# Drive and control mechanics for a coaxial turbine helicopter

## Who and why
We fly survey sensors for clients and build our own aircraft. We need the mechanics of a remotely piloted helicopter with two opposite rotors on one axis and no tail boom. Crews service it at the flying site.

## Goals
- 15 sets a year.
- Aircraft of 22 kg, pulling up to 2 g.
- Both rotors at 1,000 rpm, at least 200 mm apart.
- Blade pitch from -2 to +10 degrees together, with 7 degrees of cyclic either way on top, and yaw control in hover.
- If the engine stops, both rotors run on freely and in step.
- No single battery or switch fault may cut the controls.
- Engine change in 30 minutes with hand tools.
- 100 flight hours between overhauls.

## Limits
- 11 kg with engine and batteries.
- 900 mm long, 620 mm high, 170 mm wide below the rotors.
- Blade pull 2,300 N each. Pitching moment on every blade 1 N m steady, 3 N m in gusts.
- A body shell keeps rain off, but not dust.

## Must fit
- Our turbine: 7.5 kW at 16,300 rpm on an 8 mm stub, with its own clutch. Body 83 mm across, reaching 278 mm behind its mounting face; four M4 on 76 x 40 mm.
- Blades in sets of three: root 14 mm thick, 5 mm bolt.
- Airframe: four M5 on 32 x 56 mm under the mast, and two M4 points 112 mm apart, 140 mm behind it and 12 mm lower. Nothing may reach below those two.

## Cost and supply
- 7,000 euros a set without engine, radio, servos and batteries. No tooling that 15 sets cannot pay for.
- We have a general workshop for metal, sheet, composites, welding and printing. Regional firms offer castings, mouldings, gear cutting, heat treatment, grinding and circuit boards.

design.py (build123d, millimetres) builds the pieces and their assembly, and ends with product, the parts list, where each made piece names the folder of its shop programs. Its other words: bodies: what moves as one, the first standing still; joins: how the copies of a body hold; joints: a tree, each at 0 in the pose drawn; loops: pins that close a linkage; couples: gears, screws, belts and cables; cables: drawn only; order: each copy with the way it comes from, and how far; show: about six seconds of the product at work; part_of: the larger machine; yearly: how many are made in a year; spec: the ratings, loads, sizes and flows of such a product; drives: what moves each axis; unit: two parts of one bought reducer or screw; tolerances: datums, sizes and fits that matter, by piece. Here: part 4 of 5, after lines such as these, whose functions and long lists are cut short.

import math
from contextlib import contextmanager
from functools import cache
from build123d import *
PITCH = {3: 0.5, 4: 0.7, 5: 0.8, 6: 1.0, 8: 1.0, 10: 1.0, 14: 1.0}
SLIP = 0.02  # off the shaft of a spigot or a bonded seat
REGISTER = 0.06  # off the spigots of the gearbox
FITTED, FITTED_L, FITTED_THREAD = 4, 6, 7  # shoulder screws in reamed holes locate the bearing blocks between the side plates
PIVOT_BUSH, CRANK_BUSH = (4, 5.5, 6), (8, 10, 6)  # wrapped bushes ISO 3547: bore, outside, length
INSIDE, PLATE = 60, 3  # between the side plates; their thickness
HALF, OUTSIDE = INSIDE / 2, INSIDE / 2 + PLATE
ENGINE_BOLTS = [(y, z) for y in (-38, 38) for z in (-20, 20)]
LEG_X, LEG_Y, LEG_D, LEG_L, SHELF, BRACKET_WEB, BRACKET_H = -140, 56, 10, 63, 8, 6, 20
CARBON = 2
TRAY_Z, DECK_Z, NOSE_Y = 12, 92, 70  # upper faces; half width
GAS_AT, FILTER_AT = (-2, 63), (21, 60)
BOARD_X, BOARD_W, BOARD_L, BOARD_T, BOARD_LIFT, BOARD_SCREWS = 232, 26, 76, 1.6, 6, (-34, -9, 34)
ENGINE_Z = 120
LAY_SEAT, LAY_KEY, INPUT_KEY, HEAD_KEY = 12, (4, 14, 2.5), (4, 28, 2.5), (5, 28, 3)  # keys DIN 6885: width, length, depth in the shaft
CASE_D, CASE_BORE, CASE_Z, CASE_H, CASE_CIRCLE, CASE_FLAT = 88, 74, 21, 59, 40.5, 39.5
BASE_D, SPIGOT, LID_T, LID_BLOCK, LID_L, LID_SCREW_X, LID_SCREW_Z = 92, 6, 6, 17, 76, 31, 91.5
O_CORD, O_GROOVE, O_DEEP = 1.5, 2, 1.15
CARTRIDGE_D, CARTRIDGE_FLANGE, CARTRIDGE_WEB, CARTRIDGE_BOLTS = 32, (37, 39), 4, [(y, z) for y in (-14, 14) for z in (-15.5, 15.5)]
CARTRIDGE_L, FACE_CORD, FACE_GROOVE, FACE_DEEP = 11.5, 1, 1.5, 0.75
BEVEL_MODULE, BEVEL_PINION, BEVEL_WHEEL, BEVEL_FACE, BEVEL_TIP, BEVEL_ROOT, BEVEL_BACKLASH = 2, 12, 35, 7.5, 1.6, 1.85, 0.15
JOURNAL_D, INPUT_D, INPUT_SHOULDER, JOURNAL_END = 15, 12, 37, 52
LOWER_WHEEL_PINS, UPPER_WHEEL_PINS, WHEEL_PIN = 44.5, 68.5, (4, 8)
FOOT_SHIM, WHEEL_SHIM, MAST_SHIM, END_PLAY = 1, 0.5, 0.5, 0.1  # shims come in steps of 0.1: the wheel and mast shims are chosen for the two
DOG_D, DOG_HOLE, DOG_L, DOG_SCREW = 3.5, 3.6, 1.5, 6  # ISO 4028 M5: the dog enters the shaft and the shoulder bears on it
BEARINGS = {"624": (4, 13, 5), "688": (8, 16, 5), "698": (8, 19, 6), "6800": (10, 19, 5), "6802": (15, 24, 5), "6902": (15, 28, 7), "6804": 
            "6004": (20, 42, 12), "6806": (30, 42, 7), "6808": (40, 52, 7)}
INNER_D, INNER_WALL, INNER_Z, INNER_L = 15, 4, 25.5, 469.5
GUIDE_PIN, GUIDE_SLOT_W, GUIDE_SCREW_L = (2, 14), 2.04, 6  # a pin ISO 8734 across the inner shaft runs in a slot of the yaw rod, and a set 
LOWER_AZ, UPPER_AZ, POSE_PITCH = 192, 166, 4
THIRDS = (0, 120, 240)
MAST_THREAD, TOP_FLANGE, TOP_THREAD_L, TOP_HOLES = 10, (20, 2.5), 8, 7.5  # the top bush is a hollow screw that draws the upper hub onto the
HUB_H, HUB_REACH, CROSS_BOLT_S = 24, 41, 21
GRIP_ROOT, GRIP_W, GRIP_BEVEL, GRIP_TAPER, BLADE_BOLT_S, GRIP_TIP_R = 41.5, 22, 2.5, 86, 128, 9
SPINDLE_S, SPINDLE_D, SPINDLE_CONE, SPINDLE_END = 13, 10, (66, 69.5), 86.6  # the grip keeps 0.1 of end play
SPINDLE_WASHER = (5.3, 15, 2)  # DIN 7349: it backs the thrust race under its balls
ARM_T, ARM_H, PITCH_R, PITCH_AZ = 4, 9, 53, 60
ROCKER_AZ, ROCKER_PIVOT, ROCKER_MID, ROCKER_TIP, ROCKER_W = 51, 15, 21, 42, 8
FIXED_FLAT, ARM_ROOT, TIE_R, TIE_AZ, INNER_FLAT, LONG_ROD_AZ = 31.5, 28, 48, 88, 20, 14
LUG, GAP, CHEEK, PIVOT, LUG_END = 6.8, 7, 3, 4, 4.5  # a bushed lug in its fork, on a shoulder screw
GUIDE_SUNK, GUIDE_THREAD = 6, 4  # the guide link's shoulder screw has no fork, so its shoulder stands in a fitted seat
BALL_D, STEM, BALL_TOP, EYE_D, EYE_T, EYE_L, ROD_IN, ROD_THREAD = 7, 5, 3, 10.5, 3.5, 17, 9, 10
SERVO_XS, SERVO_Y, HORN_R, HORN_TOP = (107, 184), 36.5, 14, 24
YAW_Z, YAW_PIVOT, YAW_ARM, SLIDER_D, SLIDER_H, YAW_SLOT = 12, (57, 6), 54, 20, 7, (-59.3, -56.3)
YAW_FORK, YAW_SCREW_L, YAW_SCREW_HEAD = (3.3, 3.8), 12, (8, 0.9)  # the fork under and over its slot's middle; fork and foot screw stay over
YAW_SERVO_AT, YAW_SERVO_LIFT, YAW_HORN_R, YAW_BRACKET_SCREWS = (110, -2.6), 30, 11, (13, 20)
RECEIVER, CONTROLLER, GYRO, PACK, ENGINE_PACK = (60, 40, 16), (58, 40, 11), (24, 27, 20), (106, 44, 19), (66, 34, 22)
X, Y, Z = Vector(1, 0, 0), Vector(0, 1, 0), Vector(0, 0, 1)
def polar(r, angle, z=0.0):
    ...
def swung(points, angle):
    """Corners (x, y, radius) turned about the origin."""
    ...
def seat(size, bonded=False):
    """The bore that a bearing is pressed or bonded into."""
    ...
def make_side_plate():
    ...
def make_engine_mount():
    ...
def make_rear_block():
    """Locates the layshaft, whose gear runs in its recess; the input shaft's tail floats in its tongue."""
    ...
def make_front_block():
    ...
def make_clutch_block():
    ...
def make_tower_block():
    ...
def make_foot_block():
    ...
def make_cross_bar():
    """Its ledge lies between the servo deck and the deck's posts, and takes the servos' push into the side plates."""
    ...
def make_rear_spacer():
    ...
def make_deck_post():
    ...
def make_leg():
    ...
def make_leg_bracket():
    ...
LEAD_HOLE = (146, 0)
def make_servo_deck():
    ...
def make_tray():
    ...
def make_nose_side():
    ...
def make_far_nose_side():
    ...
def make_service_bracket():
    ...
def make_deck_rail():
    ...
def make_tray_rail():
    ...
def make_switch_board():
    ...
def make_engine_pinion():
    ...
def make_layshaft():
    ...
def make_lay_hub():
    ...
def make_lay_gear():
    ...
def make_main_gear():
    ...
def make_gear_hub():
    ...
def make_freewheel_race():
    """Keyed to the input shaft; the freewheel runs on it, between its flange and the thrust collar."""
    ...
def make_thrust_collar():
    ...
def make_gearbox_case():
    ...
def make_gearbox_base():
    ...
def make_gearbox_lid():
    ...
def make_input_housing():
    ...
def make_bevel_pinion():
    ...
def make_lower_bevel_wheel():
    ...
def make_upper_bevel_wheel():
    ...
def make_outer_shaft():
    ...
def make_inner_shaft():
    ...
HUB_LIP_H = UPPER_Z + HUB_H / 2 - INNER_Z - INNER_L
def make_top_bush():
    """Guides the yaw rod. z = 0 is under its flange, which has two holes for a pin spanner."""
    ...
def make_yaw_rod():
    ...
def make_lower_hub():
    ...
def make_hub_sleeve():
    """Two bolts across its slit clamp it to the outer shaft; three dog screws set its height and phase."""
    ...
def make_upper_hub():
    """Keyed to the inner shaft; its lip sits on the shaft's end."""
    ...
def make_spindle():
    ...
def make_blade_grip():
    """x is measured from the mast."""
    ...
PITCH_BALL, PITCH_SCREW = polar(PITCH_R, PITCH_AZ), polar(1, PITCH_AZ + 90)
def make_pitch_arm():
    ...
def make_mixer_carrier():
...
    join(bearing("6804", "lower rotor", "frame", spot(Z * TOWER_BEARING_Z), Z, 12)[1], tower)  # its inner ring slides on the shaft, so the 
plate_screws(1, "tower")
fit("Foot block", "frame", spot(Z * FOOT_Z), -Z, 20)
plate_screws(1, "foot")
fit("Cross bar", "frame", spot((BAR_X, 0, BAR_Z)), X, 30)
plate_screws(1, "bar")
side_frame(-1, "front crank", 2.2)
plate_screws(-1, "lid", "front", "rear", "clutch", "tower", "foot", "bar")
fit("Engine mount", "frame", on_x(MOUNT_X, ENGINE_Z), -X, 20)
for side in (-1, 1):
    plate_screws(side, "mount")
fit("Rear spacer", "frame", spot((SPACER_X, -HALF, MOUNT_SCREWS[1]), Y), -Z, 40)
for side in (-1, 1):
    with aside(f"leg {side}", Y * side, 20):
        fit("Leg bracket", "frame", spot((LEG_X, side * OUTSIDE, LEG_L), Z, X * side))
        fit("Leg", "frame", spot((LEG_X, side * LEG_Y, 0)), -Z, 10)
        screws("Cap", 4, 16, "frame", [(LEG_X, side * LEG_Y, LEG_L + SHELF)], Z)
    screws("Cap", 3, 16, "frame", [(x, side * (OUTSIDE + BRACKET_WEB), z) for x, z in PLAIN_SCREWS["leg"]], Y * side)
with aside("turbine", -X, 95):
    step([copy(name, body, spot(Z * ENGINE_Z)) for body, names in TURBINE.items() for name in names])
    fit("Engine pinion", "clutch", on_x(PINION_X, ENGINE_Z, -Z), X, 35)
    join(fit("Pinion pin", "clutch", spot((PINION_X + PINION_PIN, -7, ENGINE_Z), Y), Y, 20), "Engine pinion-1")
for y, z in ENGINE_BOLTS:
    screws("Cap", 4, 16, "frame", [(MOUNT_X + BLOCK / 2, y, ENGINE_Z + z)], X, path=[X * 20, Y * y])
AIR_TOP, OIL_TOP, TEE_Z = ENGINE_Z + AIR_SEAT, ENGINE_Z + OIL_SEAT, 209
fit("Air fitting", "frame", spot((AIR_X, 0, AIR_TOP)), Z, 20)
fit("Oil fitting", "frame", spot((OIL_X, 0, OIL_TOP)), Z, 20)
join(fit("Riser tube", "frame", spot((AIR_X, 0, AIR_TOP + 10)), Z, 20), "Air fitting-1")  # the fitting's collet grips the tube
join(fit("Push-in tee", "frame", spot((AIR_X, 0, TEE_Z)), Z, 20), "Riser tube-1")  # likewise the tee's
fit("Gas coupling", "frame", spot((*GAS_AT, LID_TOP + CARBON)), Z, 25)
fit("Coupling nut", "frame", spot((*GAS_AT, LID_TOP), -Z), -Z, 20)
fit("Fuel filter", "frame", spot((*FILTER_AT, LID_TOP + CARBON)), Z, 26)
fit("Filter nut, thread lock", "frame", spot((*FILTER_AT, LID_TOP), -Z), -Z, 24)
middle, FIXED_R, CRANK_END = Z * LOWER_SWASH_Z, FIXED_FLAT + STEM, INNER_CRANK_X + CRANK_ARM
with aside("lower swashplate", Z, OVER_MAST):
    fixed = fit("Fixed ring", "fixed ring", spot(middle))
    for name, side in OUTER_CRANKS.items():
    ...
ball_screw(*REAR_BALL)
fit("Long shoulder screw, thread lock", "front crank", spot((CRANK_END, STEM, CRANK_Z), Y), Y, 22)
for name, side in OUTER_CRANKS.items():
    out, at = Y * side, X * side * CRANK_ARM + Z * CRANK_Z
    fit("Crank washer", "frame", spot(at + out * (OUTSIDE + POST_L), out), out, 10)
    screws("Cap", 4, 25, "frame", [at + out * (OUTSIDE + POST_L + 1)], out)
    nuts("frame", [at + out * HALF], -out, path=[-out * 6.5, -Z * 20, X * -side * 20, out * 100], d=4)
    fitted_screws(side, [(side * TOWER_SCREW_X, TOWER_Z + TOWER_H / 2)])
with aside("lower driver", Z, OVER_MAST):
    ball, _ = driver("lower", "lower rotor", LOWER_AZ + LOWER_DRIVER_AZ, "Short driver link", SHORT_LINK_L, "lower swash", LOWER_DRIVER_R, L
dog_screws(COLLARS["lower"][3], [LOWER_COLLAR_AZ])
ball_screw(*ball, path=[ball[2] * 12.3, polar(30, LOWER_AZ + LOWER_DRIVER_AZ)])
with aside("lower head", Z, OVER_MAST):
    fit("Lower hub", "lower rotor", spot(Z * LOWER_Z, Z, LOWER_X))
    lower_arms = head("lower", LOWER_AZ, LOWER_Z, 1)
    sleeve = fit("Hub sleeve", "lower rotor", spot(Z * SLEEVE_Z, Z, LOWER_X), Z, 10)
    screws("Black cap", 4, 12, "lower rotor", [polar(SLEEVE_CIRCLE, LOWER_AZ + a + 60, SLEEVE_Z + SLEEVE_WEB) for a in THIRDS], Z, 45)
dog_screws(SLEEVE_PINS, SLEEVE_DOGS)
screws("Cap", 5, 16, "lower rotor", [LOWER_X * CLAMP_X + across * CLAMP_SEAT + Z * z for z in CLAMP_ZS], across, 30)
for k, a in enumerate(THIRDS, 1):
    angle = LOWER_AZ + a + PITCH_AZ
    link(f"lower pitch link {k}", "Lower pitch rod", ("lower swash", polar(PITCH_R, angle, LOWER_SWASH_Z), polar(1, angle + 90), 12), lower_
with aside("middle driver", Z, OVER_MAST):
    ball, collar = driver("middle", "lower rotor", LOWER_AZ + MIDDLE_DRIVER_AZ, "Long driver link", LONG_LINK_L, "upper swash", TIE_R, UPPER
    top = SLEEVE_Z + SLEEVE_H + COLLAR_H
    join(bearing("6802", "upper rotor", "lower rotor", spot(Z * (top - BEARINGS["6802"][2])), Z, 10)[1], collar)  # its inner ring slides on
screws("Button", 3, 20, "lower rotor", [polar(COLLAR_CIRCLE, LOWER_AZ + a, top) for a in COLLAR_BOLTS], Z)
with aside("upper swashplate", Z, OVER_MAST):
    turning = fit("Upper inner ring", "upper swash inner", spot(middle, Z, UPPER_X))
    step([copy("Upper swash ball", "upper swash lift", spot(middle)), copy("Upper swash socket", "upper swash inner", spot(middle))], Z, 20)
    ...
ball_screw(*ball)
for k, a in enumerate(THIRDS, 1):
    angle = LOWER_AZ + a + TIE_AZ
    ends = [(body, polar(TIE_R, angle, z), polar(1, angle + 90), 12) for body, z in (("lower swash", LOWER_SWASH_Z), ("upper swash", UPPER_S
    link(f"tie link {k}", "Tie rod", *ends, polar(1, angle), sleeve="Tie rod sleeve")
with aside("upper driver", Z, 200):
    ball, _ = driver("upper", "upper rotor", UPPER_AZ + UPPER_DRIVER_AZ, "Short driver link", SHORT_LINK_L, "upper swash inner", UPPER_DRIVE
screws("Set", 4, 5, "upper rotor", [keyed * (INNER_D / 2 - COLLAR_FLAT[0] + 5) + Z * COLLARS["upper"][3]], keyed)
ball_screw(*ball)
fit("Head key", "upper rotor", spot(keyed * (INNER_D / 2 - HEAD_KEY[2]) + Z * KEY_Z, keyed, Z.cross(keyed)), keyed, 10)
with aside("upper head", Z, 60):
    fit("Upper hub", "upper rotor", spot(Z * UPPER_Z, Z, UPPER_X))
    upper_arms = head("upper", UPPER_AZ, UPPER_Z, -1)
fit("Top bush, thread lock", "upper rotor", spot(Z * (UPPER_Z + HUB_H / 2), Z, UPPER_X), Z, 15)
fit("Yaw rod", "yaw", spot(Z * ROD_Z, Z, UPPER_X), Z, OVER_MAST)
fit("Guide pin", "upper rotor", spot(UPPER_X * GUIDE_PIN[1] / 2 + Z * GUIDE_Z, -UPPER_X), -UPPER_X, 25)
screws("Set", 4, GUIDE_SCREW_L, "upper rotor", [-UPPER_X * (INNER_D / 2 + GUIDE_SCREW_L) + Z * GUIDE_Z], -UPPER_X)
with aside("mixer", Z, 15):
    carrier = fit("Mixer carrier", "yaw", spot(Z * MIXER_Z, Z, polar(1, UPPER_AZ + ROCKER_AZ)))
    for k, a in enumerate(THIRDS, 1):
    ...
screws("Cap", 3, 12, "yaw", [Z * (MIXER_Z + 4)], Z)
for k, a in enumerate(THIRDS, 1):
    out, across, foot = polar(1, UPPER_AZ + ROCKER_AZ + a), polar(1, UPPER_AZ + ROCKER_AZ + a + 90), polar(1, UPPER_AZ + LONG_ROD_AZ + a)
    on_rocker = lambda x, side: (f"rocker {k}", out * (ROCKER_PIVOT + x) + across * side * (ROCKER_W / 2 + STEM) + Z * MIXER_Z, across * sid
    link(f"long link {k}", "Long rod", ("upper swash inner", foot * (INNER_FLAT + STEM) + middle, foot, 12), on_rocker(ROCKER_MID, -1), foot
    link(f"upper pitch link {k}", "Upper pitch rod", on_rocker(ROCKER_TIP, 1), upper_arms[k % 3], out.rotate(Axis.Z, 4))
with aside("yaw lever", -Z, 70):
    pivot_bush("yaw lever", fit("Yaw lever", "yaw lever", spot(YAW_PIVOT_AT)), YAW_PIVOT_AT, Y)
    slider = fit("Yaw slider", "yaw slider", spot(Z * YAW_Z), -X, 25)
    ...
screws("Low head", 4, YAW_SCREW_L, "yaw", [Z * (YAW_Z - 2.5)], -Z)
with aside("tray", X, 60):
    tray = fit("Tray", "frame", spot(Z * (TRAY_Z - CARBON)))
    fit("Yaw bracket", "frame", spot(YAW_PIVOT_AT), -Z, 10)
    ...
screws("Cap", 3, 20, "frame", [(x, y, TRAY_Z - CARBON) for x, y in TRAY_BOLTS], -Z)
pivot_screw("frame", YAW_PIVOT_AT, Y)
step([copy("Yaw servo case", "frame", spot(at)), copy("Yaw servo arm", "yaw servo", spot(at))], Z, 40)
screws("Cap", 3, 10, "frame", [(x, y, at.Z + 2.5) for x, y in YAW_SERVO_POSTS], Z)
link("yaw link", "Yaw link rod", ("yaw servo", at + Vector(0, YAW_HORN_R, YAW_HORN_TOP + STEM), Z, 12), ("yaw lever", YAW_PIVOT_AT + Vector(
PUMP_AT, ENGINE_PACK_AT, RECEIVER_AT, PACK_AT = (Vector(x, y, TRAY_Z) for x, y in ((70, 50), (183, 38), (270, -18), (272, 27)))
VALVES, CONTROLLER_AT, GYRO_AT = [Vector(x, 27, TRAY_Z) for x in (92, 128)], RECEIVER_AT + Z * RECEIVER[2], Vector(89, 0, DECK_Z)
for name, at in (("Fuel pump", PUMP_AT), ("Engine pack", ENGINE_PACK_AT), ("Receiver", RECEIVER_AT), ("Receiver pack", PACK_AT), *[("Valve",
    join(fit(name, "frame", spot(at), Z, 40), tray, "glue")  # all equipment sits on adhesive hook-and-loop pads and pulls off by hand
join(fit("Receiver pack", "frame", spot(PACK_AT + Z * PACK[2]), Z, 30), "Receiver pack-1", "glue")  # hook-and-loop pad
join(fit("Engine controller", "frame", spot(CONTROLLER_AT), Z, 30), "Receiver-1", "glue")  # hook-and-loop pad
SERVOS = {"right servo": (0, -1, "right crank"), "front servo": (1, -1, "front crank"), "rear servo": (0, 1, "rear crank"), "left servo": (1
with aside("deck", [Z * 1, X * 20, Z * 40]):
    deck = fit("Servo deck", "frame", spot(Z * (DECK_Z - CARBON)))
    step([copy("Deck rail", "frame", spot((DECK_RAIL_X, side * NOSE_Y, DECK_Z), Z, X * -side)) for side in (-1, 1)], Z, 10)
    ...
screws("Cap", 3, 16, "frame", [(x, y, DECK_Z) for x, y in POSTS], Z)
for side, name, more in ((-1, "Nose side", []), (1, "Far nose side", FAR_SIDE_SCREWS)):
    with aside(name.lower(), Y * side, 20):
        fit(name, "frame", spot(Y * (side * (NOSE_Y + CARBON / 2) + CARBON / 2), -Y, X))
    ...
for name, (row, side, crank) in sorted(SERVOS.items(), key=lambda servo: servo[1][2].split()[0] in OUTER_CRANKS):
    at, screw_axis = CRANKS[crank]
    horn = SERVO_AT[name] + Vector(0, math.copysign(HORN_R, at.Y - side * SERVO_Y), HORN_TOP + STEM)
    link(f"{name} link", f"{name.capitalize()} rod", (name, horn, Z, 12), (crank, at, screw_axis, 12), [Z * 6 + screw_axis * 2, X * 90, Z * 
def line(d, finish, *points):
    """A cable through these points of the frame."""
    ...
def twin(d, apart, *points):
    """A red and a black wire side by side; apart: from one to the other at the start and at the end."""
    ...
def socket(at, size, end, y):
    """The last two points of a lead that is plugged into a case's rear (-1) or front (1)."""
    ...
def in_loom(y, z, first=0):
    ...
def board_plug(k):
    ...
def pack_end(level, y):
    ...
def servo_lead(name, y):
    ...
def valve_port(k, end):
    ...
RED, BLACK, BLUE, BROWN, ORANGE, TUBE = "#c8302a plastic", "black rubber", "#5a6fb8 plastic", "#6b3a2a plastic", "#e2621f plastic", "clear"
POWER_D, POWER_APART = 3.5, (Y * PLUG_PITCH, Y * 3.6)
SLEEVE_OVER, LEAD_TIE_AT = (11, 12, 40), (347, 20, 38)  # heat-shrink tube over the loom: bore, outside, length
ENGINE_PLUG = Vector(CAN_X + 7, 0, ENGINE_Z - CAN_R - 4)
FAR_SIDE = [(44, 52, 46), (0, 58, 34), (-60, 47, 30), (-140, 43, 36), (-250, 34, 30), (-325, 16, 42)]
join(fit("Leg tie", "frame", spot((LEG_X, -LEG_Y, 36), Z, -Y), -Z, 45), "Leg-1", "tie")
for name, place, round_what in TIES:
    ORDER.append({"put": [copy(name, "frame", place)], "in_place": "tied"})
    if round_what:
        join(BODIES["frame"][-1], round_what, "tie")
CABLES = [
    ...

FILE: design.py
    line(2, ORANGE, (-138, -34, ENGINE_Z + 11), (-138, -41, ENGINE_Z + 6), (-134, -44, 108), (-124, -44, 80), (-121, -43, 62), (-113, -41.5, 48), *in_loom(-2, -1.8, 2), (215, -44, 30), *socket(CONTROLLER_AT, CONTROLLER, -1, -18)),
    *twin(2, (X * 2.2, Y * 2.2), ENGINE_PACK_AT + Vector(25, -10, ENGINE_PACK[2]), (208, 26, 42), (211, 12, 46), (217, 0, 38), *socket(CONTROLLER_AT, CONTROLLER, -1, 16)),
    *twin(1.4, (Y * 6, Y * 1.5), PUMP_AT + Vector(50, 0, 13), (128, 50, 26), (146, 44, 39), (185, 20, 42), (212, -3, 37), *socket(CONTROLLER_AT, CONTROLLER, -1, 11)),
    *[wire for k, at in enumerate(VALVES) for wire in twin(1, (Y * 1.2, Y * 1.2), at + Z * 24, at + Vector(1, -1, 29), at + Vector(9, -8 + 3 * k, 32), (165, 12 + 3 * k, 42), (210, -10 + 3 * k, 36),
                                                          *socket(CONTROLLER_AT, CONTROLLER, -1, 4 + 3 * k))],
    line(2, ORANGE, *socket(CONTROLLER_AT, CONTROLLER, 1, -12)[::-1], (318, -26, 30), (318, -17, 23), *socket(RECEIVER_AT, RECEIVER, 1, 0)),
    *twin(POWER_D, POWER_APART, *board_plug(0), (253, 24, 124), (266, 26, 106), (278, 29, 72), (306, 33, 68), (338, 34, 64), (346, 34, 48), *pack_end(1, 7)),
    *twin(POWER_D, [-v for v in POWER_APART], *board_plug(1), (253, -20, 126), (268, -2, 110), (279, 14, 76), (306, 19, 72), (337, 19, 62), LEAD_TIE_AT, *pack_end(0, -7)),
    *twin(POWER_D, [-v for v in POWER_APART], *board_plug(2), (250, 0, 119), (259, 0, 98), (270, 0, 64), (300, -1, 58), (327, -3, 48), (328, -5, 27), *socket(RECEIVER_AT, RECEIVER, 1, 13)),
    *[servo_lead(name, y) for name, y in zip(SERVOS, (-11, -15, 11, 15))],  # each orange lead has three cores: supply, return and signal
    line(2, ORANGE, *socket(GYRO_AT, GYRO, 1, 2)[::-1], (138, 2, 101), (LEAD_HOLE[0], 2, DECK_Z - 1), (152, 0, 72), (185, -14, 42), (212, -15, 25), *socket(RECEIVER_AT, RECEIVER, -1, 3)),
    line(2, ORANGE, *socket(GYRO_AT, GYRO, 1, -2)[::-1], (138, -2, 101), (LEAD_HOLE[0], -2, DECK_Z - 1), (143, -14, 72), (118, -25, 50), (92, -20, 32), (86, -8, 22), (93, YAW_SERVO_AT[1], 19.3), (100.9, YAW_SERVO_AT[1], 19.3)),
    line(1, RED, *socket(RECEIVER_AT, RECEIVER, -1, -18)[::-1], (214, -43, 22), *in_loom(2.4, -1.2, 2)[::-1], (-83, -48, 22), (-98, -52, 30), (-117, -53, 38), (LEG_X + LEG_D / 2, -LEG_Y, 38)),  # the aerial, tied to the leg
    # Kerosene: the airframe's tank and hand cock -> pump -> filter -> valve -> engine. Propane for starting: coupling -> valve -> engine.
    line(3, TUBE, PUMP_AT + Vector(-6, 6, 17), (56, 56, 29), (32, 61, 38), (*FILTER_AT, 57), (*FILTER_AT, LID_TOP + CARBON - 22)),
    line(3, TUBE, (*FILTER_AT, LID_TOP + CARBON + 15), (*FILTER_AT, 106), (33, 60, 114), (47, 56, 100), (50, 48, 72), (66, 33, 54), *valve_port(0, -1)[::-1]),
    line(3, TUBE, *valve_port(0, 1), (94, 36, 50), (70, 46, 50), *FAR_SIDE, ENGINE_PLUG + Vector(4, 6, -10), ENGINE_PLUG + Vector(4, 5, 0)),
    line(3, TUBE, (*GAS_AT, LID_TOP + CARBON - 16), (*GAS_AT, 66), (14, 68, 50), (60, 62, 52), (105, 46, 54), *valve_port(1, -1)[::-1]),
    line(3, TUBE, *valve_port(1, 1), (130, 40, 52), (105, 54, 48), (70, 54, 46), *[Vector(p) + Vector(0, 4, -2) for p in FAR_SIDE], ENGINE_PLUG + Vector(-2, 7, -12), ENGINE_PLUG + Vector(-3, 5, 0)),
    # A metered bleed of oiled fuel from the engine's front meets air from the can in the tee, and goes on to the reducer as a mist.
    line(3, TUBE, (OIL_X, 0, OIL_TOP + 18), (OIL_X, 0, OIL_TOP + 21), (-148, 0, 185), (-194, 0, 200), (-241, 0, 211), (AIR_X + 22, 0, TEE_Z), (AIR_X + 13, 0, TEE_Z)),
    line(3, TUBE, (AIR_X - 13, 0, TEE_Z), (AIR_X - 19, 0, TEE_Z), (-356, 0, 200), (-368, 0, 180), (-368, 0, ENGINE_Z + CAN_R)),
]

if __name__ == "__main__":
    assembly = Compound(children=[
        *[place * make_gearbox_base() for place in AT["Gearbox base"]],  # Gearbox base
        *[place * make_lip_seal(15, 23, 3) for place in AT["Foot seal"]],  # Foot seal
        *[place * make_inner_ring("6802") for place in AT["Bearing 6802 inner ring"]],  # Bearing 6802 inner ring
        *[place * make_outer_ring("6802") for place in AT["Bearing 6802 outer ring"]],  # Bearing 6802 outer ring
        *[place * make_o_ring(CASE_BORE - 2 * O_DEEP, O_CORD) for place in AT["O-ring"]],  # O-ring
        *[place * make_screw_plug(5, 8, 4) for place in AT["Drain plug"]],  # Drain plug
        *[place * make_ring(15.05, 21, FOOT_SHIM) for place in AT["Foot shim"]],  # Foot shim
        *[place * make_ring(15.05, 21, WHEEL_SHIM) for place in AT["Wheel shim"]],  # Wheel shim
        *[place * make_inner_shaft() for place in AT["Inner shaft"]],  # Inner shaft
        *[place * make_ring(6.04, 8.03, 10) for place in AT["Foot bush"]],  # Foot bush
        *[place * make_lower_bevel_wheel() for place in AT["Lower bevel wheel"]],  # Lower bevel wheel
        *[place * make_dowel(*WHEEL_PIN) for place in AT["Wheel pin"]],  # Wheel pin
        *[place * make_upper_bevel_wheel() for place in AT["Upper bevel wheel"]],  # Upper bevel wheel
        *[place * make_outer_shaft() for place in AT["Outer shaft"]],  # Outer shaft
        *[place * make_dog_screw() for place in AT["Dog screw M5x6, thread lock"]],  # Dog screw M5x6, thread lock
        *[place * make_gearbox_case() for place in AT["Gearbox case"]],  # Gearbox case
        *[place * make_cap_screw(3, 16) for place in AT["Cap screw M3x16, thread lock"]],  # Cap screw M3x16, thread lock
        *[place * make_dowel(3, 10) for place in AT["Lid dowel"]],  # Lid dowel
        *[place * make_ring(20.05, 28, MAST_SHIM) for place in AT["Mast shim"]],  # Mast shim
        *[place * make_gearbox_lid() for place in AT["Gearbox lid"]],  # Gearbox lid
        *[place * make_inner_ring("6004") for place in AT["Bearing 6004 inner ring"]],  # Bearing 6004 inner ring
        *[place * make_outer_ring("6004") for place in AT["Bearing 6004 outer ring"]],  # Bearing 6004 outer ring
        *[place * make_lip_seal(20, 30, 5) for place in AT["Lid seal"]],  # Lid seal
        *[place * make_cap_screw(3, 14) for place in AT["Cap screw M3x14, thread lock"]],  # Cap screw M3x14, thread lock
        *[place * make_service_bracket() for place in AT["Service bracket"]],  # Service bracket
        *[place * make_oil_plug() for place in AT["Oil plug"]],  # Oil plug
        *[place * make_screw_plug(8, 10, 7, 1) for place in AT["Filler plug"]],  # Filler plug
        *[place * make_input_housing() for place in AT["Input housing"]],  # Input housing
        *[place * make_inner_ring("6902") for place in AT["Bearing 6902 inner ring"]],  # Bearing 6902 inner ring
        *[place * make_outer_ring("6902") for place in AT["Bearing 6902 outer ring"]],  # Bearing 6902 outer ring
        *[place * make_bevel_pinion() for place in AT["Bevel pinion"]],  # Bevel pinion
        *[place * make_circlip() for place in AT["Circlip"]],  # Circlip
        *[place * make_lip_seal(JOURNAL_D, 24, 5) for place in AT["Input seal"]],  # Input seal
        *[place * make_o_ring(CARTRIDGE_D, FACE_CORD) for place in AT["Input O-ring"]],  # Input O-ring
        *[place * make_cap_screw(3, 10) for place in AT["Cap screw M3x10, thread lock"]],  # Cap screw M3x10, thread lock
        *[place * make_key(*INPUT_KEY) for place in AT["Input key"]],  # Input key
        *[place * make_freewheel_race() for place in AT["Freewheel race"]],  # Freewheel race
        *[place * make_gear_hub() for place in AT["Gear hub"]],  # Gear hub
        *[place * make_freewheel() for place in AT["Freewheel"]],  # Freewheel
        *[place * make_freewheel_rollers() for place in AT["Freewheel rollers"]],  # Freewheel rollers
        *[place * make_thrust_collar() for place in AT["Thrust collar"]],  # Thrust collar
        *[place * make_main_gear() for place in AT["Main gear"]],  # Main gear
        *[place * make_button_screw(3, 12) for place in AT["Button screw M3x12, thread lock"]],  # Button screw M3x12, thread lock
        *[place * make_side_plate() for place in AT["Side plate"]],  # Side plate
        *[place * make_shoulder_screw(7, 3, FITTED - SLIP, FITTED_L, FITTED_THREAD) for place in AT["Fitted screw, thread lock"]],  # Fitted screw, thread lock
        *[place * make_ring(4.3, 12, 1) for place in AT["Crank washer"]],  # Crank washer
        *[place * make_bellcrank() for place in AT["Bellcrank"]],  # Bellcrank
        *[place * make_inner_bellcrank() for place in AT["Inner bellcrank"]],  # Inner bellcrank
        *[place * make_wrapped_bush(*CRANK_BUSH) for place in AT["Crank bush"]],  # Crank bush
        *[place * make_crank_post() for place in AT["Crank post"]],  # Crank post
        *[place * make_lock_nut(3) for place in AT["Lock nut M3"]],  # Lock nut M3
        *[place * make_lock_nut(4) for place in AT["Lock nut M4"]],  # Lock nut M4
        *[place * make_layshaft() for place in AT["Layshaft"]],  # Layshaft
        *[place * make_key(*LAY_KEY) for place in AT["Lay key"]],  # Lay key
        *[place * make_lay_hub() for place in AT["Lay hub"]],  # Lay hub
        *[place * make_lay_gear() for place in AT["Lay gear"]],  # Lay gear
        *[place * make_ring(8.05, 14, 1) for place in AT["Layshaft shim"]],  # Layshaft shim
        *[place * make_front_block() for place in AT["Front block"]],  # Front block
        *[place * make_inner_ring("698") for place in AT["Bearing 698 inner ring"]],  # Bearing 698 inner ring
        *[place * make_outer_ring("698") for place in AT["Bearing 698 outer ring"]],  # Bearing 698 outer ring
        *[place * make_rear_block() for place in AT["Rear block"]],  # Rear block
        *[place * make_clutch_block() for place in AT["Clutch block"]],  # Clutch block
        *[place * make_tower_block() for place in AT["Tower block"]],  # Tower block
        *[place * make_inner_ring("6804") for place in AT["Bearing 6804 inner ring"]],  # Bearing 6804 inner ring
        *[place * make_outer_ring("6804") for place in AT["Bearing 6804 outer ring"]],  # Bearing 6804 outer ring
        *[place * make_foot_block() for place in AT["Foot block"]],  # Foot block
        *[place * make_cross_bar() for place in AT["Cross bar"]],  # Cross bar
        *[place * make_engine_mount() for place in AT["Engine mount"]],  # Engine mount
        *[place * make_rear_spacer() for place in AT["Rear spacer"]],  # Rear spacer
        *[place * make_leg_bracket() for place in AT["Leg bracket"]],  # Leg bracket
        *[place * make_leg() for place in AT["Leg"]],  # Leg
        *[place * make_cap_screw(4, 16) for place in AT["Cap screw M4x16, thread lock"]],  # Cap screw M4x16, thread lock
        *[place * make_starter() for place in AT["Starter"]],  # Starter
        *[place * make_intake_cover() for place in AT["Intake cover"]],  # Intake cover
        *[place * make_turbine_can() for place in AT["Turbine can"]],  # Turbine can
        *[place * make_combustor() for place in AT["Combustor"]],  # Combustor
        *[place * make_interstage_duct() for place in AT["Interstage duct"]],  # Interstage duct
        *[place * make_exhaust() for place in AT["Exhaust"]],  # Exhaust
        *[place * make_engine_flange() for place in AT["Engine flange"]],  # Engine flange
        *[place * make_reducer_housing() for place in AT["Reducer housing"]],  # Reducer housing
        *[place * make_core_rotor() for place in AT["Core rotor"]],  # Core rotor
        *[place * make_power_turbine() for place in AT["Power turbine"]],  # Power turbine
        *[place * make_engine_output() for place in AT["Engine output"]],  # Engine output
        *[place * make_engine_pinion() for place in AT["Engine pinion"]],  # Engine pinion
        *[place * make_ring(1.8, 3.04, 14) for place in AT["Pinion pin"]],  # Pinion pin
        *[place * make_push_in(22, 4) for place in AT["Air fitting"]],  # Air fitting
        *[place * make_push_in(18, 3) for place in AT["Oil fitting"]],  # Oil fitting
        *[place * make_ring(2.5, 4, TEE_Z - AIR_TOP - 14.5) for place in AT["Riser tube"]],  # Riser tube
        *[place * make_push_in_tee() for place in AT["Push-in tee"]],  # Push-in tee
        *[place * make_gas_coupling() for place in AT["Gas coupling"]],  # Gas coupling
        *[place * make_thin_nut(6, 10) for place in AT["Coupling nut"]],  # Coupling nut
        *[place * make_fuel_filter() for place in AT["Fuel filter"]],  # Fuel filter
        *[place * make_thin_nut(14, 17) for place in AT["Filter nut, thread lock"]],  # Filter nut, thread lock
        *[place * make_fixed_ring() for place in AT["Fixed ring"]],  # Fixed ring
        *[place * make_link_rod(LENGTHS["Swash rod"]) for place in AT["Swash rod"]],  # Swash rod
        *[place * make_link_ball() for place in AT["Link ball"]],  # Link ball
        *[place * make_link_eye() for place in AT["Link eye"]],  # Link eye
        *[place * make_guide_link() for place in AT["Guide link"]],  # Guide link
        *[place * make_set_screw(3, 12) for place in AT["Set screw M3x12, thread lock"]],  # Set screw M3x12, thread lock
        *[place * make_turning_ring() for place in AT["Turning ring"]],  # Turning ring
        *[place * make_swash_ball("GE20") for place in AT["Lower swash ball"]],  # Lower swash ball
        *[place * make_swash_socket("GE20") for place in AT["Lower swash socket"]],  # Lower swash socket
        *[place * make_inner_ring("6808") for place in AT["Bearing 6808 inner ring"]],  # Bearing 6808 inner ring
        *[place * make_outer_ring("6808") for place in AT["Bearing 6808 outer ring"]],  # Bearing 6808 outer ring
        *[place * make_button_screw(3, 14) for place in AT["Button screw M3x14, thread lock"]],  # Button screw M3x14, thread lock
        *[place * make_shoulder_screw(6, 2.5, PIVOT, GAP + CHEEK, 4) for place in AT["Shoulder screw, thread lock"]],  # Shoulder screw, thread lock
        *[place * make_shoulder_screw(6, 2.5, PIVOT - SLIP, GUIDE_SHOULDER, GUIDE_THREAD) for place in AT["Long shoulder screw, thread lock"]],  # Long shoulder screw, thread lock
        *[place * make_wrapped_bush(*PIVOT_BUSH) for place in AT["Pivot bush"]],  # Pivot bush
        *[place * make_cap_screw(4, 25) for place in AT["Cap screw M4x25, thread lock"]],  # Cap screw M4x25, thread lock
        *[place * make_lower_driver_collar() for place in AT["Lower driver collar"]],  # Lower driver collar
        *[place * make_driver_lever() for place in AT["Driver lever"]],  # Driver lever
        *[place * make_short_driver_link() for place in AT["Short driver link"]],  # Short driver link
        *[place * make_set_screw(4, 5) for place in AT["Set screw M4x5, thread lock"]],  # Set screw M4x5, thread lock
        *[place * make_lower_hub() for place in AT["Lower hub"]],  # Lower hub
        *[place * make_spindle() for place in AT["Spindle"]],  # Spindle
        *[place * make_cap_screw(4, 40) for place in AT["Cap screw M4x40, thread lock"]],  # Cap screw M4x40, thread lock
        *[place * make_cap_screw(4, 30) for place in AT["Cap screw M4x30, thread lock"]],  # Cap screw M4x30, thread lock
        *[place * make_ring(10.05, 16, GRIP_ROOT - HUB_REACH) for place in AT["Grip shim"]],  # Grip shim
        *[place * make_inner_ring("6800") for place in AT["Bearing 6800 inner ring"]],  # Bearing 6800 inner ring
        *[place * make_outer_ring("6800") for place in AT["Bearing 6800 outer ring"]],  # Bearing 6800 outer ring
        *[place * make_blade_grip() for place in AT["Blade grip"]],  # Blade grip
        *[place * make_inner_ring("688") for place in AT["Bearing 688 inner ring"]],  # Bearing 688 inner ring
        *[place * make_outer_ring("688") for place in AT["Bearing 688 outer ring"]],  # Bearing 688 outer ring
        *[place * make_ring(12, 15.9, 0.5) for place in AT["Thrust shim"]],  # Thrust shim
        *[place * make_pitch_arm() for place in AT["Pitch arm"]],  # Pitch arm
        *[place * make_cap_screw(3, 8) for place in AT["Cap screw M3x8, thread lock"]],  # Cap screw M3x8, thread lock
        *[place * make_sunk_screw(3, 5) for place in AT["Countersunk screw M3x5, thread lock"]],  # Countersunk screw M3x5, thread lock
        *[place * make_thrust_cage() for place in AT["Thrust bearing cage"]],  # Thrust bearing cage
        *[place * make_ring(8, 15.8, 1.5) for place in AT["Thrust bearing washer"]],  # Thrust bearing washer
        *[place * make_ring(*SPINDLE_WASHER) for place in AT["Spindle washer"]],  # Spindle washer
        *[place * make_cap_screw(5, 12) for place in AT["Cap screw M5x12, thread lock"]],  # Cap screw M5x12, thread lock
        *[place * make_hub_sleeve() for place in AT["Hub sleeve"]],  # Hub sleeve
        *[place * make_cap_screw(4, 12) for place in AT["Black cap screw M4x12, thread lock"]],  # Black cap screw M4x12, thread lock
        *[place * make_cap_screw(5, 16) for place in AT["Cap screw M5x16, thread lock"]],  # Cap screw M5x16, thread lock
        *[place * make_link_rod(LENGTHS["Lower pitch rod"]) for place in AT["Lower pitch rod"]],  # Lower pitch rod
        *[place * make_middle_driver_collar() for place in AT["Middle driver collar"]],  # Middle driver collar
        *[place * make_long_driver_link() for place in AT["Long driver link"]],  # Long driver link
        *[place * make_button_screw(3, 20) for place in AT["Button screw M3x20, thread lock"]],  # Button screw M3x20, thread lock
        *[place * make_upper_inner_ring() for place in AT["Upper inner ring"]],  # Upper inner ring
        *[place * make_swash_ball("GE15") for place in AT["Upper swash ball"]],  # Upper swash ball
        *[place * make_swash_socket("GE15") for place in AT["Upper swash socket"]],  # Upper swash socket
        *[place * make_inner_ring("6806") for place in AT["Bearing 6806 inner ring"]],  # Bearing 6806 inner ring
        *[place * make_outer_ring("6806") for place in AT["Bearing 6806 outer ring"]],  # Bearing 6806 outer ring
        *[place * make_upper_outer_ring() for place in AT["Upper outer ring"]],  # Upper outer ring
        *[place * make_link_rod(LENGTHS["Tie rod"]) for place in AT["Tie rod"]],  # Tie rod
        *[place * make_rod_sleeve(LENGTHS["Tie rod sleeve"]) for place in AT["Tie rod sleeve"]],  # Tie rod sleeve
        *[place * make_upper_driver_collar() for place in AT["Upper driver collar"]],  # Upper driver collar
        *[place * make_upper_hub() for place in AT["Upper hub"]],  # Upper hub
        *[place * make_key(*HEAD_KEY) for place in AT["Head key"]],  # Head key
        *[place * make_top_bush() for place in AT["Top bush, thread lock"]],  # Top bush, thread lock
        *[place * make_yaw_rod() for place in AT["Yaw rod"]],  # Yaw rod
        *[place * make_dowel(*GUIDE_PIN) for place in AT["Guide pin"]],  # Guide pin
        *[place * make_set_screw(4, GUIDE_SCREW_L) for place in AT["Set screw M4x6, thread lock"]],  # Set screw M4x6, thread lock
        *[place * make_mixer_carrier() for place in AT["Mixer carrier"]],  # Mixer carrier
        *[place * make_rocker() for place in AT["Rocker"]],  # Rocker
        *[place * make_cap_screw(3, 12) for place in AT["Cap screw M3x12, thread lock"]],  # Cap screw M3x12, thread lock
        *[place * make_link_rod(LENGTHS["Long rod"]) for place in AT["Long rod"]],  # Long rod
        *[place * make_rod_sleeve(LENGTHS["Long rod sleeve"]) for place in AT["Long rod sleeve"]],  # Long rod sleeve
        *[place * make_link_rod(LENGTHS["Upper pitch rod"]) for place in AT["Upper pitch rod"]],  # Upper pitch rod
        *[place * make_yaw_lever() for place in AT["Yaw lever"]],  # Yaw lever
        *[place * make_yaw_slider() for place in AT["Yaw slider"]],  # Yaw slider
        *[place * make_inner_ring("624") for place in AT["Bearing 624 inner ring"]],  # Bearing 624 inner ring
        *[place * make_outer_ring("624") for place in AT["Bearing 624 outer ring"]],  # Bearing 624 outer ring
        *[place * make_ring(0, PIVOT, 8) for place in AT["Slider pin"]],  # Slider pin
        *[place * make_low_screw(4, YAW_SCREW_L, *YAW_SCREW_HEAD) for place in AT["Low head screw M4x12, thread lock"]],  # Low head screw M4x12, thread lock
        *[place * make_tray() for place in AT["Tray"]],  # Tray
        *[place * make_yaw_bracket() for place in AT["Yaw bracket"]],  # Yaw bracket
        *[place * make_tray_rail() for place in AT["Tray rail"]],  # Tray rail
        *[place * make_button_screw(3, 5) for place in AT["Button screw M3x5, thread lock"]],  # Button screw M3x5, thread lock
        *[place * make_deck_post() for place in AT["Deck post"]],  # Deck post
        *[place * make_standoff(YAW_SERVO_LIFT, 0) for place in AT["Servo standoff"]],  # Servo standoff
        *[place * make_cap_screw(3, 20) for place in AT["Cap screw M3x20, thread lock"]],  # Cap screw M3x20, thread lock
        *[place * make_yaw_servo_case() for place in AT["Yaw servo case"]],  # Yaw servo case
        *[place * make_yaw_servo_arm() for place in AT["Yaw servo arm"]],  # Yaw servo arm
        *[place * make_link_rod(LENGTHS["Yaw link rod"]) for place in AT["Yaw link rod"]],  # Yaw link rod
        *[place * make_fuel_pump() for place in AT["Fuel pump"]],  # Fuel pump
        *[place * make_pack(*ENGINE_PACK, 4) for place in AT["Engine pack"]],  # Engine pack
        *[place * make_electronics(*RECEIVER) for place in AT["Receiver"]],  # Receiver
        *[place * make_pack(*PACK, 8) for place in AT["Receiver pack"]],  # Receiver pack
        *[place * make_valve() for place in AT["Valve"]],  # Valve
        *[place * make_electronics(*CONTROLLER) for place in AT["Engine controller"]],  # Engine controller
        *[place * make_servo_deck() for place in AT["Servo deck"]],  # Servo deck
        *[place * make_deck_rail() for place in AT["Deck rail"]],  # Deck rail
        *[place * make_grommet() for place in AT["Grommet"]],  # Grommet
        *[place * make_servo_case() for place in AT["Servo case"]],  # Servo case
        *[place * make_servo_arm() for place in AT["Servo arm"]],  # Servo arm
        *[place * make_electronics(*GYRO) for place in AT["Gyro"]],  # Gyro
        *[place * make_standoff(BOARD_LIFT, 6) for place in AT["Board standoff"]],  # Board standoff
        *[place * make_switch_board() for place in AT["Switch board"]],  # Switch board
        *[place * make_button_screw(3, 6) for place in AT["Button screw M3x6, thread lock"]],  # Button screw M3x6, thread lock
        *[place * make_nose_side() for place in AT["Nose side"]],  # Nose side
        *[place * make_far_nose_side() for place in AT["Far nose side"]],  # Far nose side
        *[place * make_link_rod(LENGTHS["Right servo rod"]) for place in AT["Right servo rod"]],  # Right servo rod
        *[place * make_link_rod(LENGTHS["Front servo rod"]) for place in AT["Front servo rod"]],  # Front servo rod
        *[place * make_link_rod(LENGTHS["Rear servo rod"]) for place in AT["Rear servo rod"]],  # Rear servo rod
        *[place * make_link_rod(LENGTHS["Left servo rod"]) for place in AT["Left servo rod"]],  # Left servo rod
        *[place * make_cable_tie(LEG_D, LEG_D, LEG_D / 2) for place in AT["Leg tie"]],  # Leg tie
        *[place * make_cable_tie(PLATE, 13.6, 0) for place in AT["Plate tie"]],  # Plate tie
        *[place * make_cable_tie(8, 8, 4) for place in AT["Engine tie"]],  # Engine tie
        *[place * make_cable_tie(15, 13.6, 0) for place in AT["Strut tie"]],  # Strut tie
        *[place * make_cable_tie(15, 11.6, 0) for place in AT["Foot tie"]],  # Foot tie
        *[place * make_cable_tie(9, 9, 4.5) for place in AT["Loom tie"]],  # Loom tie
        *[place * make_ring(*SLEEVE_OVER) for place in AT["Loom sleeve"]],  # Loom sleeve
        *[place * make_cable_tie(SLEEVE_OVER[1], SLEEVE_OVER[1], SLEEVE_OVER[1] / 2) for place in AT["Sleeve tie"]],  # Sleeve tie
        *[place * make_cable_tie(8.4, POWER_D, POWER_D / 2) for place in AT["Lead tie"]],  # Lead tie
    ])


def made(folder, material, finish, **more):
    return {"folder": folder, "material": material, "finish": finish, **more}


def bought(name, material=None, finish=None, grams=None, **more):
    return {"bought": name, **{k: v for k, v in (("material", material), ("finish", finish), ("grams", grams)) if v}, **more}


def thread(d, start, end, male=False):
    return {"male": male, "d": d, "pitch": PITCH[d], "from": xyz(start), "to": xyz(end)}


def rod_threads(name):
    return [thread(3, Z * end, Z * abs(end - ROD_THREAD), True) for end in (0, LENGTHS[name])]


def skin(d, z, size, ra=0.8, **more):
    """The fit of a round about the piece's z axis."""
    return {"at": xyz((0, d / 2, z)), "size": size, "ra": ra, **more}


def hole(d, at, size, position=0.04):
    return {"at": xyz(at), "d": d, "size": size, "position": position}


def level(r, z, place):
    return {"at": xyz((0, r, z)), "place": place}


def drawing(datums, *features):
    """A bearing's seat is drawn with its interference or play, so JS there comes to M or G."""
    return {"general": "ISO 2768-mK", "datums": [xyz(at) for at in datums], "features": list(features)}


def gearbox_end(way, bearing, shoulder, seal_d, seal_z, *more):
    """Base and lid seat on their joint face, and are centred by their spigot; way: where that points."""
    bore, outside, width = BEARINGS[bearing]
    return drawing([(0, CASE_CIRCLE, 0), (0, (CASE_BORE - REGISTER) / 2, way)], skin(CASE_BORE - REGISTER, way, "h8", 1.6), skin(CASE_BORE - 2 * O_DEEP, way * SPIGOT / 2, "h9", 1.6),
                   skin(seat(bearing), shoulder + way * width / 2, "JS7", position=0.03), skin(seal_d, seal_z, "H8", 1.6), level(outside / 2 - 1, shoulder, 0.05), *more)


def cross_block(axis_z, screw_zs, face, *seats):
    """A block between the side plates; seats: of its 698 bearings, as (height, place along the shaft, whether it floats)."""
    pins = [hole(FITTED, (side * (HALF - 2), z - axis_z, 0), "H8") for side in (-1, 1) for z in screw_zs]
    return drawing([(HALF, screw_zs[0] - axis_z - 4, 0), (HALF - 3, screw_zs[0] - axis_z, face)], *pins, *[hole(seat("698", floats), (0, z - axis_z, at), "JS7") for z, at, floats in seats])

def hub_drawing(d):
    return drawing([(0, 13, HUB_H / 2), (0, d / 2, 0)], skin(d, 0, "H7"), *[hole(SPINDLE_D, polar(HUB_REACH - 5, a), "H7", 0.1) for a in THIRDS])


PHASE = ((90 - PITCH_AZ) + (THIRDS[1] - LONG_ROD_AZ - 90)) / 2  # by which the two discs' mean tilt leads the swashplates'


def sticks(pitch, nick=0, roll=0, yaw=0):
    """The radio's mixing: servo angles for a collective pitch, two tilts of the rotor discs, and the upper rotor's extra pitch."""
    arm = PITCH_BALL.Y
    lift = arm * math.sin(math.radians(pitch - POSE_PITCH))
    push = YAW_ARM * math.sin(math.atan((lift - arm * math.radians(yaw) * ROCKER_MID / (ROCKER_TIP - ROCKER_MID)) / YAW_PIVOT[0]))
    horn = lambda travel, r=HORN_R: round(math.degrees(math.asin(travel / r)), 1)
    fore, left = (FIXED_R * math.sin(math.radians(a)) for a in swung([(nick, -roll)], -PHASE)[0])
    return {"right servo": horn(lift - left), "left servo": horn(lift + left), "front servo": horn(-lift - fore), "yaw servo": horn(-push, YAW_HORN_R)}


ENGINE = "JetCat SPT5-H two-shaft turbine motor 7.5 kW with planetary reducer 4.5:1, speed sensors and centrifugal clutch"
CLUTCH = "drawn-cup roller clutch with bearings HFL2530, 25 x 32 x 30, 66 N m"
YAW_SERVO = "digital servo 40 x 20, steel gears, potentiometer, 6 V 3 N m, with single aluminium arm"
BEVEL_RATIO = BEVEL_WHEEL / BEVEL_PINION

product = {
    "name": "Coaxial turbine helicopter mechanics",
    "yearly": 15,
    "pieces": {
        "Gearbox base": made("gearbox_base", "aluminium 6061-T6", "aluminium"),
        "Inner shaft": made("inner_shaft", "alloy steel 42CrMo4", "steel", threads=[thread(MAST_THREAD, Z * INNER_L, Z * (INNER_L - TOP_THREAD_L - 2))]),
        "Lower bevel wheel": made("lower_bevel_wheel", "case-hardening steel 16MnCr5", "steel"),
        "Upper bevel wheel": made("upper_bevel_wheel", "case-hardening steel 16MnCr5", "steel"),
        "Outer shaft": made("outer_shaft", "alloy steel 42CrMo4", "steel"),
        "Gearbox case": made("gearbox_case", "aluminium 6061-T6", "aluminium"),
        "Gearbox lid": made("gearbox_lid", "aluminium 6061-T6", "aluminium"),
        "Service bracket": made("service_bracket", "phenolic laminate", "#2b2a29 plastic"),
        "Input housing": made("input_housing", "aluminium 6061-T6", "aluminium"),
        "Bevel pinion": made("bevel_pinion", "case-hardening steel 16MnCr5", "steel"),
        "Gear hub": made("gear_hub", "alloy steel 42CrMo4", "steel"),
        "Freewheel race": made("freewheel_race", "case-hardening steel 16MnCr5", "steel"),
        "Thrust collar": made("thrust_collar", "phosphor bronze", "bronze"),
        "Main gear": made("main_gear", "acetal (POM)", "white plastic"),
        "Side plate": made("side_plate", "aluminium 6061-T6", "aluminium"),
        "Bellcrank": made("bellcrank", "aluminium 7075-T6", "aluminium"),
        "Inner bellcrank": made("inner_bellcrank", "aluminium 7075-T6", "aluminium"),
        "Crank post": made("crank_post", "stainless steel 303", "stainless steel"),
        "Layshaft": made("layshaft", "alloy steel 42CrMo4", "steel"),
        "Lay hub": made("lay_hub", "aluminium 7075-T6", "aluminium"),
        "Lay gear": made("lay_gear", "acetal (POM)", "white plastic"),
        "Front block": made("front_block", "aluminium 6061-T6", "aluminium"),
        "Rear block": made("rear_block", "aluminium 6061-T6", "aluminium"),
        "Clutch block": made("clutch_block", "aluminium 6061-T6", "aluminium"),
        "Tower block": made("tower_block", "aluminium 6061-T6", "aluminium"),
        "Foot block": made("foot_block", "aluminium 6061-T6", "aluminium"),
        "Cross bar": made("cross_bar", "aluminium 6061-T6", "aluminium"),
        "Engine mount": made("engine_mount", "aluminium 6061-T6", "aluminium"),
        "Rear spacer": made("rear_spacer", "aluminium 6061-T6", "aluminium"),
        "Leg bracket": made("leg_bracket", "aluminium 6061-T6", "aluminium"),
        "Leg": made("leg", "aluminium 6061-T6", "aluminium"),
        "Engine pinion": made("engine_pinion", "alloy steel 42CrMo4", "steel"),
        "Fixed ring": made("fixed_ring", "aluminium 7075-T6", "aluminium"),
        "Swash rod": made("swash_rod", "stainless steel 304", "stainless steel", threads=rod_threads("Swash rod")),
        "Guide link": made("guide_link", "aluminium 7075-T6", "aluminium"),
        "Turning ring": made("turning_ring", "aluminium 7075-T6", "aluminium"),
        "Lower driver collar": made("lower_driver_collar", "aluminium 7075-T6", "aluminium"),
        "Driver lever": made("driver_lever", "aluminium 7075-T6", "aluminium"),
        "Short driver link": made("short_driver_link", "aluminium 7075-T6", "aluminium"),
        "Lower hub": made("lower_hub", "aluminium 7075-T6", "aluminium"),
        "Spindle": made("spindle", "alloy steel 42CrMo4", "steel"),
        "Blade grip": made("blade_grip", "aluminium 7075-T6", "aluminium"),
        "Pitch arm": made("pitch_arm", "aluminium 7075-T6", "aluminium"),
        "Hub sleeve": made("hub_sleeve", "aluminium 7075-T6", "aluminium"),
        "Lower pitch rod": made("lower_pitch_rod", "stainless steel 304", "stainless steel", threads=rod_threads("Lower pitch rod")),
        "Middle driver collar": made("middle_driver_collar", "aluminium 7075-T6", "aluminium"),
        "Long driver link": made("long_driver_link", "aluminium 7075-T6", "aluminium"),
        "Upper inner ring": made("upper_inner_ring", "aluminium 7075-T6", "aluminium"),
        "Upper outer ring": made("upper_outer_ring", "aluminium 7075-T6", "aluminium"),
        "Tie rod": made("tie_rod", "stainless steel 304", "stainless steel", threads=rod_threads("Tie rod")),
        "Tie rod sleeve": made("tie_rod_sleeve", "phenolic laminate", "black plastic"),
        "Upper driver collar": made("upper_driver_collar", "aluminium 7075-T6", "aluminium"),
        "Upper hub": made("upper_hub", "aluminium 7075-T6", "aluminium"),
        "Top bush, thread lock": made("top_bush", "phosphor bronze", "bronze", threads=[thread(MAST_THREAD, Z * -2, Z * (-HUB_LIP_H - TOP_THREAD_L), True)]),
        "Yaw rod": made("yaw_rod", "tool steel O1", "steel"),
        "Mixer carrier": made("mixer_carrier", "aluminium 7075-T6", "aluminium"),
        "Rocker": made("rocker", "aluminium 7075-T6", "aluminium"),
        "Long rod": made("long_rod", "stainless steel 304", "stainless steel", threads=rod_threads("Long rod")),
        "Long rod sleeve": made("long_rod_sleeve", "phenolic laminate", "black plastic"),
        "Upper pitch rod": made("upper_pitch_rod", "stainless steel 304", "stainless steel", threads=rod_threads("Upper pitch rod")),
        "Yaw lever": made("yaw_lever", "aluminium 7075-T6", "aluminium"),
        "Yaw slider": made("yaw_slider", "aluminium 7075-T6", "aluminium"),
        "Tray": made("tray", "phenolic laminate", "#2b2a29 plastic"),
        "Yaw bracket": made("yaw_bracket", "aluminium 7075-T6", "aluminium"),
        "Tray rail": made("tray_rail", "aluminium 6061-T6", "aluminium"),
        "Deck post": made("deck_post", "aluminium 6061-T6", "aluminium"),
        "Yaw link rod": made("yaw_link_rod", "stainless steel 304", "stainless steel", threads=rod_threads("Yaw link rod")),
        "Servo deck": made("servo_deck", "phenolic laminate", "#2b2a29 plastic"),
        "Deck rail": made("deck_rail", "aluminium 6061-T6", "aluminium"),
        "Switch board": made("switch_board", "FR4", "#1f8a5a plastic"),
        "Nose side": made("nose_side", "phenolic laminate", "#2b2a29 plastic"),
        "Far nose side": made("far_nose_side", "phenolic laminate", "#2b2a29 plastic"),
        "Right servo rod": made("right_servo_rod", "stainless steel 304", "stainless steel", threads=rod_threads("Right servo rod")),
        "Front servo rod": made("front_servo_rod", "stainless steel 304", "stainless steel", threads=rod_threads("Front servo rod")),
        "Rear servo rod": made("rear_servo_rod", "stainless steel 304", "stainless steel", threads=rod_threads("Rear servo rod")),
        "Left servo rod": made("left_servo_rod", "stainless steel 304", "stainless steel", threads=rod_threads("Left servo rod")),
        "Foot seal": bought("rotary shaft seal 15 x 23 x 3, nbr", "rubber", "black rubber", 2),
        "Bearing 6802 inner ring": bought("BEARING 6802", "bearing steel", "steel"),
        "Bearing 6802 outer ring": bought("BEARING 6802", "bearing steel", "steel"),
        "O-ring": bought("O-ring 71 x 1.5, nbr", "rubber", "black rubber", 0.5),
        "Drain plug": bought("magnetic drain plug M5 with sealing ring", "steel", "zinc steel", 2.5, threads=[thread(5, (0, 0, 0), (0, 0, -6), True)]),
        "Foot shim": bought("shim ring DIN 988 15 x 21 x 1, chosen at assembly", "steel", "steel", 1.3),
        "Wheel shim": bought("shim ring DIN 988 15 x 21 x 0.5, chosen at assembly", "steel", "steel", 0.7),
        "Foot bush": bought("wrapped bush 6 x 8 x 10, PTFE lined", "bronze", "bronze", 1.6),
        "Wheel pin": bought("ISO2338 4x8"),
        "Lid dowel": bought("ISO2338 3x10"),
        "Dog screw M5x6, thread lock": bought("dog-point set screw ISO 4028 M5 x 6, 45H", "alloy steel", "blackened steel", 0.5, threads=[thread(5, (0, 0, 0), (0, 0, DOG_L - DOG_SCREW), True)]),
        "Cap screw M3x16, thread lock": {"bought": "ISO4762 M3x16", "finish": "zinc steel"},
        "Mast shim": bought("shim ring DIN 988 20 x 28 x 0.5, chosen at assembly", "steel", "steel", 1.2),
        "Bearing 6004 inner ring": bought("BEARING 6004", "bearing steel", "steel"),
        "Bearing 6004 outer ring": bought("BEARING 6004", "bearing steel", "steel"),
        "Lid seal": bought("rotary shaft seal 20 x 30 x 5, nbr", "rubber", "black rubber", 3),
        "Cap screw M3x14, thread lock": {"bought": "ISO4762 M3x14", "finish": "zinc steel"},
        "Oil plug": bought("oil sight plug M10 x 1 with sealing ring", "brass", "brass", 9, threads=[thread(10, (0, 0, 0), (0, 0, -5), True)]),
        "Filler plug": bought("filler plug M8 x 1 with breather and sealing ring", "brass", "brass", 7, threads=[thread(8, (0, 0, 0), (0, 0, -6), True)]),
        "Bearing 6902 inner ring": bought("BEARING 6902", "bearing steel", "steel"),
        "Bearing 6902 outer ring": bought("BEARING 6902", "bearing steel", "steel"),
        "Circlip": bought("external circlip DIN 471 15 x 1", "spring steel", "blackened steel", 0.7, flexible=True),
        "Input seal": bought("rotary shaft seal 15 x 24 x 5, nbr", "rubber", "black rubber", 2),
        "Input O-ring": bought("O-ring 32 x 1, nbr", "rubber", "black rubber", 0.1),
        "Cap screw M3x10, thread lock": {"bought": "ISO4762 M3x10", "finish": "zinc steel"},
        "Input key": bought("parallel key DIN 6885 A 4 x 4 x 28", "steel", "steel", 3.4),
        "Freewheel": bought(CLUTCH, "bearing steel", "steel", 24),
        "Freewheel rollers": bought(CLUTCH, "bearing steel", "steel", 20),
        "Button screw M3x12, thread lock": {"bought": "ISO7380 M3x12", "finish": "zinc steel"},
        "Fitted screw, thread lock": bought("shoulder screw 4 x 6, M3 x 7, 12.9", "alloy steel", "zinc steel", 1.7, threads=[thread(3, Z * -FITTED_L, Z * (-FITTED_L - FITTED_THREAD), True)]),
        "Crank washer": bought("large washer ISO 7093 M4, 4.3 x 12 x 1", "stainless steel", "stainless steel", 0.8),
        "Crank bush": bought("wrapped bush 8 x 10 x 6, PTFE lined", "bronze", "bronze", 1.2),
        "Pivot bush": bought("wrapped bush 4 x 5.5 x 6, PTFE lined", "bronze", "bronze", 0.5),
        "Lock nut M3": bought("ISO10511 M3"),
        "Lock nut M4": bought("ISO10511 M4"),
        "Lay key": bought("parallel key DIN 6885 A 4 x 4 x 14", "steel", "steel", 1.7),
        "Layshaft shim": bought("shim ring DIN 988 8 x 14 x 1", "steel", "steel", 0.8),
        "Bearing 698 inner ring": bought("BEARING 698", "bearing steel", "steel"),
        "Bearing 698 outer ring": bought("BEARING 698", "bearing steel", "steel"),
        "Bearing 6804 inner ring": bought("BEARING 6804", "bearing steel", "steel"),
        "Bearing 6804 outer ring": bought("BEARING 6804", "bearing steel", "steel"),
        "Cap screw M4x16, thread lock": {"bought": "ISO4762 M4x16", "finish": "zinc steel"},
        "Starter": bought(ENGINE, "aluminium", "black plastic", 90),
        "Intake cover": bought(ENGINE, "aluminium", "#7a2f8f paint", 90),
        "Turbine can": bought(ENGINE, "stainless steel", "stainless steel", 380, threads=[thread(5, (AIR_X, 0, AIR_SEAT), (AIR_X, 0, AIR_SEAT - 5))]),
        "Combustor": bought(ENGINE, "stainless steel", "blackened steel", 110),
        "Interstage duct": bought(ENGINE, "stainless steel", "#6e655c paint", 290),
        "Exhaust": bought(ENGINE, "stainless steel", "#4f4843 paint", 170),
        "Engine flange": bought(ENGINE, "aluminium", "aluminium", 140, threads=[thread(4, (MOUNT_FACE, y, z), (MOUNT_FACE - 10, y, z)) for y, z in ENGINE_BOLTS]),
        "Reducer housing": bought(ENGINE, "aluminium", "#9a3fa5 paint", 210, threads=[thread(5, (OIL_X, 0, OIL_SEAT), (OIL_X, 0, OIL_SEAT - 5))]),
        "Core rotor": bought(ENGINE, "steel", "steel", 180),
        "Power turbine": bought(ENGINE, "steel", "steel", 130),
        "Engine output": bought(ENGINE, "steel", "aluminium", 410),
        "Pinion pin": bought("spring pin ISO 8752 3 x 14", "spring steel", "blackened steel", 0.5),
        "Air fitting": bought("push-in fitting for 4 mm tube, with restrictor", "brass", "black plastic", 8, threads=[thread(5, (0, 0, 0), (0, 0, -4), True)]),
        "Oil fitting": bought("push-in fitting for 3 mm tube", "brass", "#2a7fd0 plastic", 4, threads=[thread(5, (0, 0, 0), (0, 0, -4), True)]),
        "Riser tube": bought("polyurethane tube 4 x 2.5", "polyurethane", "white plastic", 0.4),
        "Push-in tee": bought("reducing push-in tee for tubes of 3, 4 and 3 mm", "PBT", "black plastic", 4),
        "Gas coupling": bought("starting gas bulkhead coupling M6 with check valve, push-in tail for 3 mm tube", "brass", "brass", 12, threads=[thread(6, (0, 0, 0), (0, 0, -9), True)]),
        "Coupling nut": bought("ISO4035 M6"),
        "Fuel filter": bought("bulkhead fuel filter M14 x 1, push-in ports for 3 mm tube", "aluminium", "aluminium", 9, threads=[thread(14, (0, 0, 0), (0, 0, -8), True)]),
        "Filter nut, thread lock": bought("bulkhead nut M14 x 1", "aluminium", "aluminium", 0.8, threads=[thread(14, (0, 0, 0), (0, 0, 3))]),
        "Link ball": bought("ball link M3 with 7 mm ball", "steel", "steel", 0.9),
        "Link eye": bought("ball link M3 with 7 mm ball", "PA6-GF30", "black plastic", 0.5, threads=[thread(3, (EYE_L, 0, 0), (ROD_IN - 1.5, 0, 0))]),
        "Set screw M3x12, thread lock": {"bought": "ISO4026 M3x12", "finish": "zinc steel"},
        "Lower swash ball": bought("spherical plain bearing GE20 C, 20 x 35 x 16, PTFE lined", "bearing steel", "blackened steel"),
        "Lower swash socket": bought("spherical plain bearing GE20 C, 20 x 35 x 16, PTFE lined", "bearing steel", "blackened steel"),
        "Bearing 6808 inner ring": bought("thin-section ball bearing 6808-2RS", "bearing steel", "steel"),
        "Bearing 6808 outer ring": bought("thin-section ball bearing 6808-2RS", "bearing steel", "steel"),
        "Button screw M3x14, thread lock": {"bought": "ISO7380 M3x14", "finish": "zinc steel"},
        "Shoulder screw, thread lock": bought("shoulder screw 4 x 10, M3 x 4, 12.9", "alloy steel", "zinc steel", 1.7, threads=[thread(3, (0, 0, -GAP - CHEEK), (0, 0, -GAP - CHEEK - 4), True)]),
        "Long shoulder screw, thread lock": bought("shoulder screw 4 x 16, M3 x 4, 12.9", "alloy steel", "steel", 2.3, threads=[thread(3, Z * -GUIDE_SHOULDER, Z * (-GUIDE_SHOULDER - GUIDE_THREAD), True)]),
        "Cap screw M4x25, thread lock": {"bought": "ISO4762 M4x25", "finish": "zinc steel"},
        "Set screw M4x5, thread lock": {"bought": "ISO4026 M4x5", "finish": "zinc steel"},
